**Hand-over after customer visit: folding display easel**

The customer fits out offices, shops and halls and wants a wooden floor easel for signs, posters and boards. Staff set it up for an event, move it about and put it away again. They expect to take 20,000 a year.

What it has to do:

- Hold boards from A3 up to 600 mm wide and 900 mm tall, up to 15 mm thick and 4 kg, leaning back slightly. At least 500 mm of a wide board's lower edge must be supported.
- Hold the board's lower edge no more than 1.0 m above the floor at the lowest setting, and let staff raise it by at least 200 mm to any height between.
- Give tall boards back support up to at least 1.4 m. The easel itself may be no taller than 1.8 m.
- Stand on no more than 700 mm x 1,000 mm of floor.
- Stay up on anything from carpet to polished stone. The legs must not slide apart under a full load.
- Keep its opened shape when one person carries it across the room without a board. Mass 2 kg at most.
- Fold to no more than 250 mm deep, with the board support at its lowest, so that it can lean against a store-room wall.
- Go into the customer's standard carton, 1,000 x 100 x 100 mm inside, and be set up from it by one person without tools.

Use is indoors, in dry heated rooms, with visible wood. Any nuts and bolts must have the No. 10-24 thread, because their maintenance stores keep spares in that size only.

How it is made, and by whom, is open.

---

**Three legs that fit a metre box**

The load is small: 40 N of board and about 18 N of easel. The hard part is that a stand about 1.6 m tall must go into a 1.0 m carton, and the joints this needs must not wobble.

Three legs stand on any floor without rocking. Four would add two half-length sticks of about 0.19 kg each, which takes my estimate of 1.8 kg to about 2.2 kg, over the limit. So there are two front legs and one rear leg. A one-piece leg is too long for the carton, so each leg is two 890 mm sticks overlapping by 100 mm, 1,680 mm in all.

Flat sticks on a single bolt would turn about it, and a second bolt per leg means three more nuts. Instead each stick has a 10 mm radius flute in front, 12 mm wide and 2 mm deep, and a back of the same radius. One stick's back lies in the next one's flute, and to turn it would have to climb out and stretch the bolt. One bolt in the middle of the overlap is enough.

The stick is 18 x 19 mm. As a column it buckles at roughly π² x 10,000 MPa x 7,800 mm⁴ / (1,660 mm)² = 280 N, against about 20 N in a front leg. The bolt sets the width: its head needs a 13.5 mm spot face, which would break out of a 12 mm stick.

I choose oak. A hard-turned pivot nut pulls about 900 N, which puts roughly 6 MPa under a 15 mm washer. That is near what oak takes across the grain without a lasting dent, and about twice what pine takes.

**A head that spreads, swings and shuts**

One No. 10-24 screw crosses all three legs at the top. A head block with separate hinges would also work, but it adds a piece and two more pivots. With one screw, the front legs have to sit at their spread when the nut is tight and still fold parallel for the carton.

Each front leg therefore has a 9.3 degree bevel, 34 mm long, that bears flat on the rear leg's side from 15 mm below the screw to about 14 mm above it. The upper lever resists a foot that slides outward: 900 N x 14 mm gives 12.6 N m, or about 8 N at the foot. A parallel flat outside seats the washer squarely. The hole is 6.5 mm for a 4.83 mm screw and slants by half the splay, so the leg rocks from spread to shut without bending the screw. Shutting takes six to seven turns of the nut. That is why the screw is 2-1/2 in long, with 10 mm of thread past the nut when the legs are spread.

The same nut holds the rear leg. With friction of 0.3, two cheeks at a mean radius of 8.3 mm hold 2 x 0.3 x 900 N x 8.3 mm = 4.5 N m. Carried level, the rear leg pulls with 0.41 kg x 9.81 x 0.82 m = 3.3 N m. That works, but only with a firmly turned nut.

As the rear leg swings back its tip swings forward. Left square, it would stand about 7 mm in front of the front legs and a tall board would lean on it. I cut its front back by 30 degrees from the pivot up, which keeps it 0.9 mm behind in use.

**A board rest that ties the legs**

Pegs in rows of holes would give fixed steps, and the customer wants any height. They would not tie the legs together either. I lay a ledge across the front of the legs and a clamp bar across their backs, and pull the two together with one 4 in carriage bolt midway. At its lowest the ledge also rests on the tops of the lower front sticks, a positive stop that needs no extra part.

Higher up, friction carries it. A nut turned to about 0.3 N m gives 300 N. At 0.3 friction the ledge's side holds 90 N and the bar's side 90 N more.

The ledge is 565 x 36 x 22 mm, with a trough 24 mm wide and 5 mm deep for the board's edge. The bar is 540 x 32 x 16 mm, with its deep side along the bolt. At 900 N, half the pull acts 138 mm from the bolt: 62,100 N mm over 1,790 mm³ at the hole is 35 MPa, about a third of oak's strength.

**The foot that wants to slide**

On polished stone the rear foot pushes outward. A rigid stay would stop it, but the distance from ledge to rear leg changes as the ledge slides, so a stay would block the height setting. A chain of 31 links allows both. It runs from a long link on the ledge bolt to a screw eye in the rear leg, and hangs slack in the normal stance with the ledge down. From there the foot can slide about 75 mm before the chain is taut.

The pull is worst with the ledge fully up: about 21 N on the rear foot x 0.42 m / 0.38 m = 23 N, against a rating of 4.5 kg, or 44 N. About 13 N of that pulls the ledge down the legs. With the board, ledge and bar that makes some 57 N, still inside the ledge's grip.

The chain only ends a slide. To keep one from starting, each leg stands on a rubber foot, 4 mm thick and cut to the stick's own outline. A leg leans onto one edge of its foot, and that thickness keeps the oak off the floor.

**Making and assembling it**

At 20,000 a year there are 120,000 leg sticks, over 100 km of one section, so a moulder with its own knives pays. All six sticks share that section. They are crosscut, then a router cuts bevels, flats, spot faces and splice holes, and a jig guides the pivot drill. The three lower sticks are identical, with the hole measured from the foot so that the easel stands level. The ledge is also moulded; the bar is a planed strip. Square sockets are punched for the carriage bolts' necks, so their four nuts turn with one hand. All wood gets clear lacquer. The foot end of each lower stick is then sanded bare, and a rubber foot, die-cut from sheet, is glued on with contact adhesive.

Bolts, wing nuts, washers, chain, end link and screw eye are bought, zinc plated. The splice bolts are 1-3/4 in long.

The order is: pivot screw through right, rear and left upper legs; lower legs, their feet already on, and splice bolts; ledge, its bolt and the clamp bar; washer, end link, washer and nut; screw eye and chain. For the carton, the works joins the three upper legs, drives the eye and closes the chain round eye and end link with pliers. The customer slips the end link over the ledge bolt and turns wing nuts.

**Against the brief**

- Boards: met. The trough takes 15 mm, and the front legs lean back 11 degrees. The front legs' inner faces are 258 mm apart at the lowest ledge, so an upright A3 board rests on both. With the ledge fully up, the middle of a 900 mm board is still below the leg tips.
- Edge support: met, 565 mm against 500 mm. A 600 mm board overhangs by 17.5 mm at each end.
- Height of the board's edge: met, about 888 mm at the lowest (at most 1,000 mm), with some 277 mm of rise (at least 200 mm) until the chain is taut.
- Back support and overall height: met, 1,634 mm, between 1.4 m and 1.8 m.
- Floor, 700 x 1,000 mm: met, 587 mm wide and at most about 917 mm deep, with the chain taut and the ledge some 125 mm up.
- 4 kg at any height: met by calculation, 57 N on the 90 N that the ledge's side alone holds; friction to be tested.
- Polished floors: met by calculation, with the rubber feet. On bare oak the rear foot could slide about 75 mm before the chain stops it with the ledge down, and about 130 mm with the ledge some 125 mm up. Even at the widest stance, just before the chain is taut, and with no help from the pivot nut, the rear foot must hold only 21 N x 0.48 m / 1.59 m = 6.3 N, a friction of 0.30, where dry rubber gives 0.5 or more. The front feet push out with about 3 N each, and the bevels alone hold 8 N by calculation, to be tested. Without the bevels, each front foot would have to hold those 3 N and half of the 6.3 N forward, together 4.4 N under a load of 18.5 N, a friction of 0.24. The easel can't be released until a fully loaded one has held on polished stone, and on carpet, where the rear foot needs the same 0.30.
- Carried open: 4.5 against 3.3 N m, to be tested with ordinary hands. The pivot nut needs about 0.9 N m for this; if hands fall short, it must have wider wings.
- Mass: met, about 1.8 kg against 2 kg, with 2.27 dm³ of oak at 0.75 kg/dm³. Above about 0.83 kg/dm³ it would be missed, so the oak must be bought to a density limit.
- Folded depth: met, about 225 mm against 250 mm with the ledge down. With the ledge up it is more, because the ledge nut stops the rear leg sooner.
- Carton: met. The longest piece, a lower stick with its foot, is 894 mm, and the shut upper legs with their screw and nut are about 70 mm across. Upper legs, lower sticks, and ledge beside bar make three layers: 19 + 19 + 22 mm, plus 13 mm for the screw eye, is 73 mm.
- One person, no tools: to be tested. The pivot screw has a round head and no square neck, so fingers must keep it from turning with its nut. If they can't, it needs a head they can grip.
- Thread: met on all five bolts.
- Visible wood: met, oak under clear lacquer. Dry heated rooms: not shown. Oak that dries there shrinks and slackens the nuts, so its moisture at machining must be specified before release.

Some weak spots stay open. Folding ends with the rear leg on the ledge nut's rounded wings, and a hard squeeze can mark the oak; the leg needs a pad there. Nothing but the user's hands centres the ledge while its nut is loose; the customer must be asked whether that will do. With both the pivot and ledge nuts loose, legs forced beyond about 11 degrees each would bend the pivot screw, so their spread needs a stop.

design.py (build123d, millimetres) builds the pieces and their assembly, and ends with product, the parts list, where each made piece names the folder of its shop programs. Its other words: bodies: what moves as one, the first standing still; joins: how the copies of a body hold; joints: a tree, each at 0 in the pose drawn; after: joints that move first; holds_by: the pair that keeps a setting, or hand, or load; lifted: off the floor for this move; stops: copies that meet at the end of a range; order: each copy with the way it comes from, and how far; show: about six seconds of the product at work; comes_out: pulls right out; slings: cloth or cord fast to two bodies; in_place: wound, tied or threaded where it sits; carries: the load of its use; yearly: how many are made in a year; spec: the ratings, loads, sizes and flows of such a product.

FILE: design.py
"""Folding tripod display easel: six nesting oak sticks, a clamped ledge and a chain stop."""

from math import acos, asin, asinh, atan2, atanh, ceil, cos, degrees, hypot, radians, sin, sinh, sqrt, tan

from build123d import *


# Leg stick, cut from one moulding: the round back of one stick nests in the front flute of the next
STICK_L = 890
STICK_W = 18
STICK_D = 19
NEST_R = 10  # radius of flute and back
FLUTE_W = 12
CROWN_W = 7  # flat along the back, for the clamp bar and the splice washer
EASE_R = 1
OVERLAP = 100  # of a splice; its bolt is in the middle
HOLE_D = 5  # for a carriage bolt's shank
SOCKET, SOCKET_DEPTH = 4.9, 3.2  # punched square for its neck, which bears on all four flats
CLEAR_D = 5.5  # where rear leg and clamp bar move on their bolts
SEAT_D, SEAT_DEPTH = 13.5, 2.3  # spot face in the flute for a bolt's head
FOOT_H = 4  # rubber under each lower stick, thick enough to keep the leaning oak off the floor

# Top pivot
SPLAY = 9.3  # of each front leg
LEAN = 11  # of the front legs, backward
FRONT_TIP = 20  # pivot to the top of a front leg
CHEEK_DROP = 15  # pivot to the foot of a front leg's bevel, which bears flat on the rear leg
PIVOT_HOLE_D = 6.5  # slanted by half the splay, so that a front leg rocks on the bolt from shut to spread
FLAT_DEPTH, FLAT_DROP, FLAT_R = 1.3, 8, 10  # washer's flat, parallel to the bevel, and its run-out
REAR_TIP = 18  # pivot to the top of the rear leg
TRIM = 30  # its front is cut back from the pivot up, to stay behind a board at the widest stance
TIP_W, BEVEL_L = 10, 4  # the tip narrows only above its cheeks

# Ledge and clamp bar
LEDGE_L = 565
LEDGE_H = 22
LEDGE_D = 36
LIP_W = 6  # each side of the trough that holds a board's edge
TROUGH_DEPTH = 5
TROUGH_R = 2.3
BAR_L, BAR_H, BAR_D = 540, 16, 32  # the clamp bar spans both legs however far the ledge is pushed aside
STRIP_R = 2  # long edges of ledge and clamp bar

# Bought: No. 10-24 UNC carriage bolts (ASME B18.5), truss head screw (ASME B18.6.3), wing nuts and washers
THREAD_D, PITCH = 4.83, 1.058
HEAD_D, HEAD_H, NECK_H = 11.5, 2.6, 2.8
TRUSS_D, TRUSS_H, SLOT_W, SLOT_DEPTH = 11.4, 3.4, 1.5, 2
PIVOT_BOLT_L, SPLICE_BOLT_L, LEDGE_BOLT_L = 63.5, 44.5, 101.6  # 2-1/2, 1-3/4 and 4 in
WING_SPAN, WING_H, WING_T = 22, 11, 2.1
BOSS_D, NOSE_D, BOSS_H = 9, 7.5, 3.8
WASHER_D, WASHER_BORE, WASHER_T = 15, 5.3, 1.2  # DIN 9021

# Bought: chain of unwelded links, a long end link (DIN 5685 C) and a screw eye
LINKS = 31
LINK_WIRE, LINK_PITCH, LINK_W = 1.6, 10, 7
LINK_GAP = 0.1  # where a link's ends butt
END_WIRE, END_PITCH, END_W = 3, 26, 12  # so long that the taut chain passes under the wing nut
EYE_WIRE, EYE_BORE, EYE_SHANK = 3, 6, 16
EYE_THREAD, EYE_PITCH, EYE_POINT, EYE_END = 13, 1.35, 4.8, 0.3
EYE_AT = 750  # from the top of the rear leg
PILOT_D, PILOT_DEPTH = 2, 13

# Sizes that follow
FLUTE_DEPTH = NEST_R - sqrt(NEST_R**2 - FLUTE_W**2 / 4)
FLUTE_Y = FLUTE_DEPTH - STICK_D / 2 - NEST_R  # centre of the flute's arc
BACK_Y = STICK_D / 2 - sqrt(NEST_R**2 - CROWN_W**2 / 4)  # centre of the back's arc
NEST = BACK_Y - FLUTE_Y  # between the axes of two nested sticks
LOWER_HOLE = OVERLAP / 2  # from the top of a stick
UPPER_HOLE = STICK_L - OVERLAP / 2
SIDE_X = STICK_W / 2 / cos(radians(SPLAY))  # along the pivot bolt, from a front leg's axis to its side
CHEEK_X = SIDE_X - CHEEK_DROP * tan(radians(SPLAY))  # to its bevel
FLAT_X = SIDE_X - FLAT_DEPTH  # to its washer
LEG_X = STICK_W / 2 + CHEEK_X  # to the easel's middle
LEDGE_DROP = (STICK_L - OVERLAP - FRONT_TIP) * cos(radians(SPLAY)) - STICK_W / 2 * sin(radians(SPLAY)) - LEDGE_H / 2
EYE_R = (EYE_BORE + EYE_WIRE) / 2
EYE_H = EYE_SHANK - EYE_THREAD + EYE_WIRE / 2 + EYE_R  # wood to the middle of the eye

ON_FACE = (Align.CENTER, Align.CENTER, Align.MIN)
UNDER_FACE = (Align.CENTER, Align.CENTER, Align.MAX)


def stick_section():
    with BuildSketch() as section:
        with Locations((0, BACK_Y)):
            Circle(NEST_R)
            Rectangle(2 * NEST_R, STICK_D, align=(Align.CENTER, Align.MAX))
        Rectangle(STICK_W, STICK_D, mode=Mode.INTERSECT)
        fillet(section.vertices().group_by(Axis.Y)[0], EASE_R)
        with Locations((0, FLUTE_Y)):
            Circle(NEST_R, mode=Mode.SUBTRACT)
    return section.sketch


def stick(hole_at, seat=True):
    """The stick common to all legs, with its splice hole. It hangs down from the origin, flute toward -y."""
    with BuildPart() as part:
        extrude(stick_section(), amount=STICK_L, dir=(0, 0, -1))
        with Locations(Plane.XZ.offset(STICK_D / 2)), Locations((0, -hole_at)):
            Hole(HOLE_D / 2)
            if seat:
                Hole(SEAT_D / 2, SEAT_DEPTH)
                Box(SOCKET, SOCKET, SEAT_DEPTH + SOCKET_DEPTH, align=UNDER_FACE, mode=Mode.SUBTRACT)
    return part.part


def pivot_plane(side, slant=SPLAY):
    """At the pivot of the left (-1) or right (1) front leg: x runs outward along the bolt, y upward."""
    return Plane((0, 0, -FRONT_TIP), x_dir=(side * cos(radians(slant)), 0, -sin(radians(slant))), z_dir=(0, -side, 0))


def upper_front_leg(side):
    """The pivot nut draws its bevel onto the rear leg, which sets the splay; the ledge clamp ties it."""
    with BuildPart() as leg:
        add(stick(UPPER_HOLE, seat=False))
        with BuildSketch(pivot_plane(side)):
            with Locations((-CHEEK_X, 0)):
                Rectangle(STICK_W, 3 * FRONT_TIP, align=(Align.MAX, Align.CENTER))
            with Locations((FLAT_X, -FLAT_DROP - FLAT_R)):
                RectangleRounded(3 * FLAT_R, 4 * FLAT_R, FLAT_R, align=(Align.MIN, Align.MIN))
        extrude(amount=STICK_D, both=True, mode=Mode.SUBTRACT)
        with Locations(pivot_plane(side, SPLAY / 2).location * Rot(Y=90)):
            Hole(PIVOT_HOLE_D / 2)
    return leg.part


def make_upper_left_leg():
    return upper_front_leg(-1)


def make_upper_right_leg():
    return upper_front_leg(1)


def make_upper_rear_leg():
    with BuildPart() as leg:
        add(stick(UPPER_HOLE))
        split(bisect_by=Plane(Pos(0, -STICK_D / 2, -REAR_TIP) * Rot(X=90 - TRIM)), keep=Keep.BOTTOM)
        with BuildSketch(Plane.XZ):  # two bevels narrow the tip, above the cheeks
            Polygon((TIP_W / 2, 0), (STICK_W / 2, -BEVEL_L), (STICK_W / 2, 0), align=None)
            mirror(about=Plane.YZ)
        extrude(amount=STICK_D, both=True, mode=Mode.SUBTRACT)
        with Locations(Plane.YZ), Locations((0, -REAR_TIP)):
            Hole(CLEAR_D / 2)
        with Locations(Plane.XZ.offset(STICK_D / 2 - FLUTE_DEPTH)), Locations((0, -EYE_AT)):
            Hole(PILOT_D / 2, PILOT_DEPTH)
    return leg.part


def make_lower_leg():
    return stick(LOWER_HOLE)


def make_foot():
    """Rubber of the stick's own outline, glued under a lower leg."""
    with BuildPart() as foot:
        extrude(stick_section(), amount=FOOT_H, dir=(0, 0, -1))
    return foot.part


def ledge_section():
    with BuildSketch() as section:
        RectangleRounded(LEDGE_D, LEDGE_H, STRIP_R)
        with Locations((0, LEDGE_H / 2)):
            RectangleRounded(LEDGE_D - 2 * LIP_W, 2 * TROUGH_DEPTH, TROUGH_R, mode=Mode.SUBTRACT)
        fillet(section.vertices().group_by(Axis.Y)[-1].sort_by(Axis.X)[1:3], EASE_R)
    return section.sketch


def make_ledge():
    with BuildPart() as ledge:
        extrude(Plane.YZ * ledge_section(), amount=LEDGE_L / 2, both=True)
        with Locations(Plane.XZ.offset(LEDGE_D / 2)):
            Hole(HOLE_D / 2)
            Box(SOCKET, SOCKET, SOCKET_DEPTH, align=UNDER_FACE, mode=Mode.SUBTRACT)
    return ledge.part


def make_clamp_bar():
    with BuildPart() as bar:
        with BuildSketch(Plane.YZ):
            RectangleRounded(BAR_D, BAR_H, STRIP_R)
        extrude(amount=BAR_L / 2, both=True)
        with Locations(Plane.XZ):
            Hole(CLEAR_D / 2)
    return bar.part


def domed_bolt(across, high, length):
    """The head seats on z = 0."""
    dome = (across**2 / 4 + high**2) / (2 * high)
    with BuildPart() as bolt:
        with Locations((0, 0, high - dome)):
            Sphere(dome)
        split(bisect_by=Plane.XY, keep=Keep.TOP)
        Cylinder(THREAD_D / 2, length, align=UNDER_FACE)
        chamfer(bolt.edges().sort_by(Axis.Z)[0], PITCH / 2)
    return bolt.part


def carriage_bolt(length):
    """The square neck keeps it from turning with its wing nut."""
    with BuildPart() as bolt:
        add(domed_bolt(HEAD_D, HEAD_H, length))
        Box(THREAD_D, THREAD_D, NECK_H, align=UNDER_FACE)
    return bolt.part


def make_pivot_bolt():
    """It has no square neck, since the front legs rock on it."""
    with BuildPart() as bolt:
        add(domed_bolt(TRUSS_D, TRUSS_H, PIVOT_BOLT_L))
        with Locations((0, 0, TRUSS_H)):
            Box(TRUSS_D, SLOT_W, SLOT_DEPTH, align=UNDER_FACE, mode=Mode.SUBTRACT)
    return bolt.part


def make_splice_bolt():
    return carriage_bolt(SPLICE_BOLT_L)


def make_ledge_bolt():
    return carriage_bolt(LEDGE_BOLT_L)


def make_wing_nut():
    with BuildPart() as nut:
        with BuildSketch(Plane.XZ) as wings:
            Polygon((NOSE_D / 2, BOSS_H / 4), (0.3 * WING_SPAN, BOSS_H / 4), (WING_SPAN / 2, 0.6 * WING_H),
                    (WING_SPAN / 2, WING_H), (WING_SPAN / 3, WING_H), (NOSE_D / 2 - 0.5, BOSS_H), align=None)
            fillet(wings.vertices().sort_by(Axis.Y)[-3:], 0.06 * WING_SPAN)
            mirror(about=Plane.YZ)
        extrude(amount=WING_T / 2, both=True)
        Cone(BOSS_D / 2, NOSE_D / 2, BOSS_H, align=ON_FACE)
        Hole(THREAD_D / 2)
    return nut.part


def make_washer():
    with BuildPart() as washer:
        Cylinder(WASHER_D / 2, WASHER_T, align=ON_FACE)
        Hole(WASHER_BORE / 2)
    return washer.part


def make_screw_eye():
    gap = degrees(asin(0.8 * EYE_WIRE / EYE_R))
    with BuildPart() as eye:
        with Locations((0, 0, EYE_H - EYE_R)):
            Cylinder(EYE_WIRE / 2, EYE_H - EYE_R + EYE_THREAD - EYE_POINT, align=UNDER_FACE)
            Sphere(EYE_WIRE / 2)
        with Locations((0, 0, EYE_POINT - EYE_THREAD)):
            Cone(EYE_END / 2, EYE_WIRE / 2, EYE_POINT, align=UNDER_FACE)
        with Locations(Location((0, 0, EYE_H), (90, 0, 0))):
            Torus(EYE_R, EYE_WIRE / 2, major_angle=360 - gap, rotation=(0, 0, -90))
    return eye.part


def link(wire, pitch, width, gap=0):
    """An oval link along x; pitch is its inside length. An unwelded one has a gap in one side."""
    with BuildPart() as part:
        with BuildSketch(mode=Mode.PRIVATE) as oval:
            SlotOverall(pitch + wire, width - wire)
        path = oval.wire()
        with BuildSketch(Plane(path @ 0, z_dir=path % 0)):
            Circle(wire / 2)
        sweep(path=path)
        if gap:
            Box(gap, width, width, align=(Align.CENTER, Align.MIN, Align.CENTER), mode=Mode.SUBTRACT)
    return part.part


def make_end_link():
    return link(END_WIRE, END_PITCH, END_W)


def make_chain():
    """Hangs as a catenary in the yz plane, from the end link at the origin to the screw eye."""
    _, span, rise = CHAIN_TO - CHAIN_FROM
    half = 1  # half the span, in radii of the loop's bottom
    for _ in range(200):
        half = asinh(half * sqrt(CHAIN_L**2 - rise**2) / span)
    radius, start = span / 2 / half, atanh(rise / CHAIN_L) - half
    places = []
    for i in range(LINKS):
        slope = sinh(start) + ((i + 0.5) * LINK_STEP - END_WIRE / 2) / radius
        middle = Vector(0, asinh(slope) - start, hypot(1, slope) - hypot(1, sinh(start))) * radius
        places.append(Plane(middle, x_dir=(0, 1, slope), z_dir=(1, 0, 0)).location * Rot(X=90 * (i % 2)))
    one = link(LINK_WIRE, LINK_PITCH, LINK_W, LINK_GAP).solid()
    return Part([place * one for place in places])


# Stance: the rear leg is open so far that all three feet stand on the floor
LEG_L = 2 * STICK_L - OVERLAP + FOOT_H
FOOT_Y = NEST - STICK_D / 2  # a foot stands on its edge nearest the easel's middle
FRONT_REACH = (LEG_L - FRONT_TIP) * cos(radians(SPLAY)) + CROWN_W / 2 * sin(radians(SPLAY))
PIVOT_Z = FRONT_REACH * cos(radians(LEAN)) - FOOT_Y * sin(radians(LEAN))
REAR_LEAN = degrees(acos(PIVOT_Z / hypot(LEG_L - REAR_TIP, FOOT_Y)) - atan2(FOOT_Y, LEG_L - REAR_TIP))

FRONT = Pos(Z=PIVOT_Z) * Rot(X=-LEAN)
LEFT, RIGHT = (FRONT * Pos(X=side * LEG_X) * Rot(Y=-side * SPLAY) * Pos(Z=FRONT_TIP) for side in (-1, 1))
REAR = Pos(Z=PIVOT_Z) * Rot(X=REAR_LEAN) * Pos(Z=REAR_TIP)
LOWER_LEGS = [leg * Pos(0, y, OVERLAP - STICK_L) for leg, y in ((LEFT, -NEST), (RIGHT, -NEST), (REAR, NEST))]
FEET = [leg * Pos(Z=-STICK_L) for leg in LOWER_LEGS]
LEDGE = FRONT * Pos(0, -(STICK_D + LEDGE_D) / 2, -LEDGE_DROP)
BAR = FRONT * Pos(0, (STICK_D + BAR_D) / 2, -LEDGE_DROP)

# Seats of the fasteners, z pointing out of the wood
FORWARD, BACKWARD = Rot(X=90), Rot(X=-90)
PIVOT_HEAD, PIVOT_TAIL = (FRONT * Rot(Y=side * 90) * Pos(Z=LEG_X + FLAT_X) for side in (1, -1))
SPLICES = [leg * Pos(0, y, -UPPER_HOLE) for leg, y in ((LEFT, -NEST), (RIGHT, -NEST), (REAR, 0))]
SPLICE_HEADS = [splice * FORWARD * Pos(Z=STICK_D / 2 - SEAT_DEPTH) for splice in SPLICES]
LEDGE_HEAD = LEDGE * FORWARD * Pos(Z=LEDGE_D / 2)
LEDGE_TAIL = BAR * BACKWARD * Pos(Z=BAR_D / 2)
SPLICE_TAILS = [splice * BACKWARD * Pos(Z=NEST + STICK_D / 2) * Rot(Z=90) for splice in SPLICES]
TAILS = [PIVOT_TAIL, *SPLICE_TAILS, LEDGE_TAIL * Pos(Z=WASHER_T + END_WIRE)]  # the end link lies between two washers

# Chain, between the middles of the two wires that it hangs on
END_LINK = LEDGE_TAIL * Rot(Z=90) * Pos((END_PITCH - HOLE_D) / 2, 0, WASHER_T + END_WIRE / 2)
EYE = REAR * Pos(0, FLUTE_DEPTH - STICK_D / 2, -EYE_AT) * FORWARD
CHAIN_FROM = (END_LINK * Pos(X=(END_PITCH + END_WIRE) / 2)).position
CHAIN_TO = (EYE * Pos(Z=EYE_H + EYE_R)).position
LINK_STEP = LINK_PITCH - 0.02  # the links just touch
CHAIN_L = LINKS * LINK_STEP - (END_WIRE + EYE_WIRE) / 2

# Travel: the chain ends the rear leg's opening and the ledge's rise, the ledge nut's rounded wings end the folding
PIVOT = FRONT.position
UP, BACK, REAR_BACK = Plane(FRONT).z_dir, Plane(FRONT).y_dir, Plane(REAR).y_dir
ARM_1, ARM_2, SPAN = CHAIN_FROM - PIVOT, CHAIN_TO - PIVOT, CHAIN_TO - CHAIN_FROM
TAUT = degrees(acos((ARM_1.length**2 + ARM_2.length**2 - CHAIN_L**2) / (2 * ARM_1.length * ARM_2.length)))
OPEN = TAUT - ARM_1.get_angle(ARM_2)
RISE = ceil(SPAN.dot(UP) + sqrt(CHAIN_L**2 - SPAN.dot(BACK) ** 2))  # to the next whole mm
FOLD = degrees(atan2(STICK_D + BAR_D + 2 * WASHER_T + END_WIRE + WING_H, LEDGE_DROP - WING_T / 2)) - LEAN - REAR_LEAN
PIVOT_SPARE = PIVOT_BOLT_L - 2 * (LEG_X + FLAT_X + WASHER_T)  # a nut runs so far until it is off its bolt
LEDGE_SPARE = LEDGE_BOLT_L - LEDGE_D - STICK_D - BAR_D - 2 * WASHER_T - END_WIRE
PIVOT_EASE, LEDGE_EASE = 180, 720  # degrees of a nut that free its clamp; ledge and bar spring back 1.2 mm at most

if __name__ == "__main__":
    lower_leg, splice_bolt, wing_nut, washer = make_lower_leg(), make_splice_bolt(), make_wing_nut(), make_washer()
    foot = make_foot()
    assembly = Compound(children=[
        LEFT * make_upper_left_leg(),  # Upper left leg-1
        RIGHT * make_upper_right_leg(),  # Upper right leg-1
        REAR * make_upper_rear_leg(),  # Upper rear leg-1
        *[place * lower_leg for place in LOWER_LEGS],  # Lower leg
        *[place * foot for place in FEET],  # Foot
        LEDGE * make_ledge(),  # Ledge-1
        BAR * make_clamp_bar(),  # Clamp bar-1
        PIVOT_HEAD * Pos(Z=WASHER_T) * make_pivot_bolt(),  # Pivot bolt-1
        *[place * splice_bolt for place in SPLICE_HEADS],  # Splice bolt
        LEDGE_HEAD * make_ledge_bolt(),  # Ledge bolt-1
        *[place * washer for place in [*TAILS, LEDGE_TAIL, PIVOT_HEAD]],  # Washer
        *[place * Pos(Z=WASHER_T) * wing_nut for place in TAILS],  # Wing nut
        END_LINK * make_end_link(),  # End link-1
        EYE * make_screw_eye(),  # Screw eye-1
        Pos(CHAIN_FROM) * make_chain(),  # Chain-1
    ])


def oak(folder):
    return {"folder": folder, "material": "oak", "finish": "oak"}


def steel(name, **more):
    return {"bought": f"{name}, zinc plated", "material": "mild steel", "finish": "zinc steel", **more}


def thread(male, start, end, d=THREAD_D, pitch=PITCH):
    return [{"male": male, "d": d, "pitch": pitch, "from": [0, 0, start], "to": [0, 0, end]}]


def bolt(inches, length):
    return steel(f"carriage bolt No. 10-24 x {inches} in, ASME B18.5", threads=thread(True, -length, -NECK_H))


def put(way, travel, *copies):
    return {"put": list(copies), "from": way, "travel": travel}


product = {
    "name": "Wooden tripod display easel",
    "yearly": 20000,
    "pieces": {
        "Upper left leg": oak("upper_left_leg"),
        "Upper right leg": oak("upper_right_leg"),
        "Upper rear leg": oak("upper_rear_leg"),
        "Lower leg": oak("lower_leg"),
        "Foot": {"folder": "foot", "material": "rubber", "finish": "rubber"},
        "Ledge": oak("ledge"),
        "Clamp bar": oak("clamp_bar"),
        "Pivot bolt": steel("slotted truss head machine screw No. 10-24 x 2-1/2 in, ASME B18.6.3",
                            threads=thread(True, -PIVOT_BOLT_L, 0)),
        "Splice bolt": bolt("1-3/4", SPLICE_BOLT_L),
        "Ledge bolt": bolt("4", LEDGE_BOLT_L),
        "Wing nut": steel("wing nut, American form, No. 10-24", threads=thread(False, 0, BOSS_H)),
        "Washer": steel(f"large washer DIN 9021, {WASHER_BORE} x {WASHER_D} x {WASHER_T}"),
        "End link": steel(f"long chain link DIN5685-C {END_WIRE} x {END_PITCH}"),
        "Screw eye": steel(f"screw eye {EYE_WIRE} x {EYE_SHANK}, small eye {EYE_BORE}, long wood thread",
                           threads=thread(True, -EYE_THREAD, 0, EYE_WIRE, -EYE_PITCH)),
        "Chain": steel(f"unwelded link chain {LINK_WIRE} x {LINK_PITCH}, {LINKS} links, 4.5 kg"),
    },
    "bodies": {
        "front legs": ["Upper left leg-1", "Upper right leg-1"],
        "rear leg": ["Upper rear leg-1", "Lower leg-3", "Foot-3", "Splice bolt-3", "Washer-4", "Wing nut-4",
                     "Screw eye-1"],
        "ledge": ["Ledge-1", "Clamp bar-1", "Ledge bolt-1", "Washer-5", "Washer-6", "End link-1", "Chain-1"],
        "pivot nut": ["Wing nut-1"],
        "ledge nut": ["Wing nut-5"],
    },
    "joins": [
        ["Chain-1", "End link-1", "linked"],
        ["Chain-1", "Screw eye-1", "linked"],
        *[[f"Foot-{i}", f"Lower leg-{i}", "glue"] for i in (1, 2, 3)],
    ],
    # A steel chain, not a cord: it hangs slack, and when taut it ends both swing and height
    "slings": [["Chain-1", "ledge", "rear leg"]],
    # For packing, the front legs shut against the rear leg with the pivot nut eased 7 turns, and the splice nuts
    # come off; here they stand as fixed
    "joints": [
        {"name": "pivot nut", "type": "screw", "on": "front legs", "moves": "pivot nut", "at": PIVOT_TAIL.position,
         "axis": [-1, 0, 0], "pitch": PITCH, "range": [0, 360 * PIVOT_SPARE / PITCH], "comes_out": True},
        # Both front legs' bevels hold it; the range is that with the ledge at its lowest
        {"name": "swing", "type": "hinge", "on": "front legs", "moves": "rear leg", "at": PIVOT, "axis": [1, 0, 0],
         "range": [FOLD, OPEN], "after": {"pivot nut": PIVOT_EASE}, "lifted": True,
         "holds_by": ["Upper left leg-1", "Upper rear leg-1"]},
        # Ledge and bar pinch both legs; while the nut is eased, only the hands centre them sideways
        {"name": "height", "type": "slide", "on": "front legs", "moves": "ledge", "at": LEDGE.position, "axis": UP,
         "range": [0, RISE], "after": {"ledge nut": LEDGE_EASE}, "holds_by": ["Clamp bar-1", "Upper left leg-1"]},
        {"name": "ledge nut", "type": "screw", "on": "ledge", "moves": "ledge nut", "at": LEDGE_TAIL.position,
         "axis": BACK, "pitch": PITCH, "range": [0, 360 * LEDGE_SPARE / PITCH], "comes_out": True},
    ],
    "stops": [
        {"joint": "swing", "at": FOLD, "between": ["Upper rear leg-1", "Wing nut-5"]},
        {"joint": "height", "at": 0, "between": ["Ledge-1", "Lower leg-1"]},
    ],

    "order": [
        {"put": ["Upper right leg-1"]},
        *[put([1, 0, 0], 70, copy) for copy in ("Washer-7", "Pivot bolt-1")],
        *[put([-1, 0, 0], 70, copy) for copy in ("Upper rear leg-1", "Upper left leg-1", "Washer-1", "Wing nut-1")],
        put(-BACK, 30, "Lower leg-1", "Lower leg-2"),
        put([0, 0, -1], 20, "Foot-1", "Foot-2"),  # the works glues all feet to the loose sticks
        put(-BACK, 50, "Splice bolt-1", "Splice bolt-2"),
        put(BACK, 20, "Washer-2", "Washer-3"),
        put(BACK, 20, "Wing nut-2", "Wing nut-3"),
        put(-REAR_BACK, 50, "Splice bolt-3"),
        put(REAR_BACK, 40, "Lower leg-3"),
        put([0, 0, -1], 20, "Foot-3"),
        *[put(REAR_BACK, 40, copy) for copy in ("Washer-4", "Wing nut-4")],
        put(-BACK, 50, "Ledge-1"),
        put(-BACK, 110, "Ledge bolt-1"),
        *[put(BACK, 60, copy) for copy in ("Clamp bar-1", "Washer-6", "End link-1", "Washer-5", "Wing nut-5")],
        put(-REAR_BACK, 20, "Screw eye-1"),
        {"put": ["Chain-1"], "in_place": "opened"},  # pliers close its first and last link round end link and screw eye
    ],
    "carries": [{"on": ["Ledge-1"], "newtons": 45}],
    "spec": {"size": [None, None, 1634], "grams": 1800},

    "show": [
        {"move": {"pivot nut": PIVOT_EASE}, "seconds": 0.4},
        {"move": {"swing": FOLD}, "seconds": 1.1},
        {"move": {"swing": OPEN}, "seconds": 1.2},
        {"move": {"swing": 0}, "seconds": 0.4},
        {"move": {"pivot nut": 0}, "seconds": 0.4},
        {"move": {"ledge nut": LEDGE_EASE}, "seconds": 0.4},
        {"move": {"height": 200}, "seconds": 1},
        {"move": {"height": 0}, "seconds": 1},
        {"move": {"ledge nut": 0}, "seconds": 0.4},
    ],
}
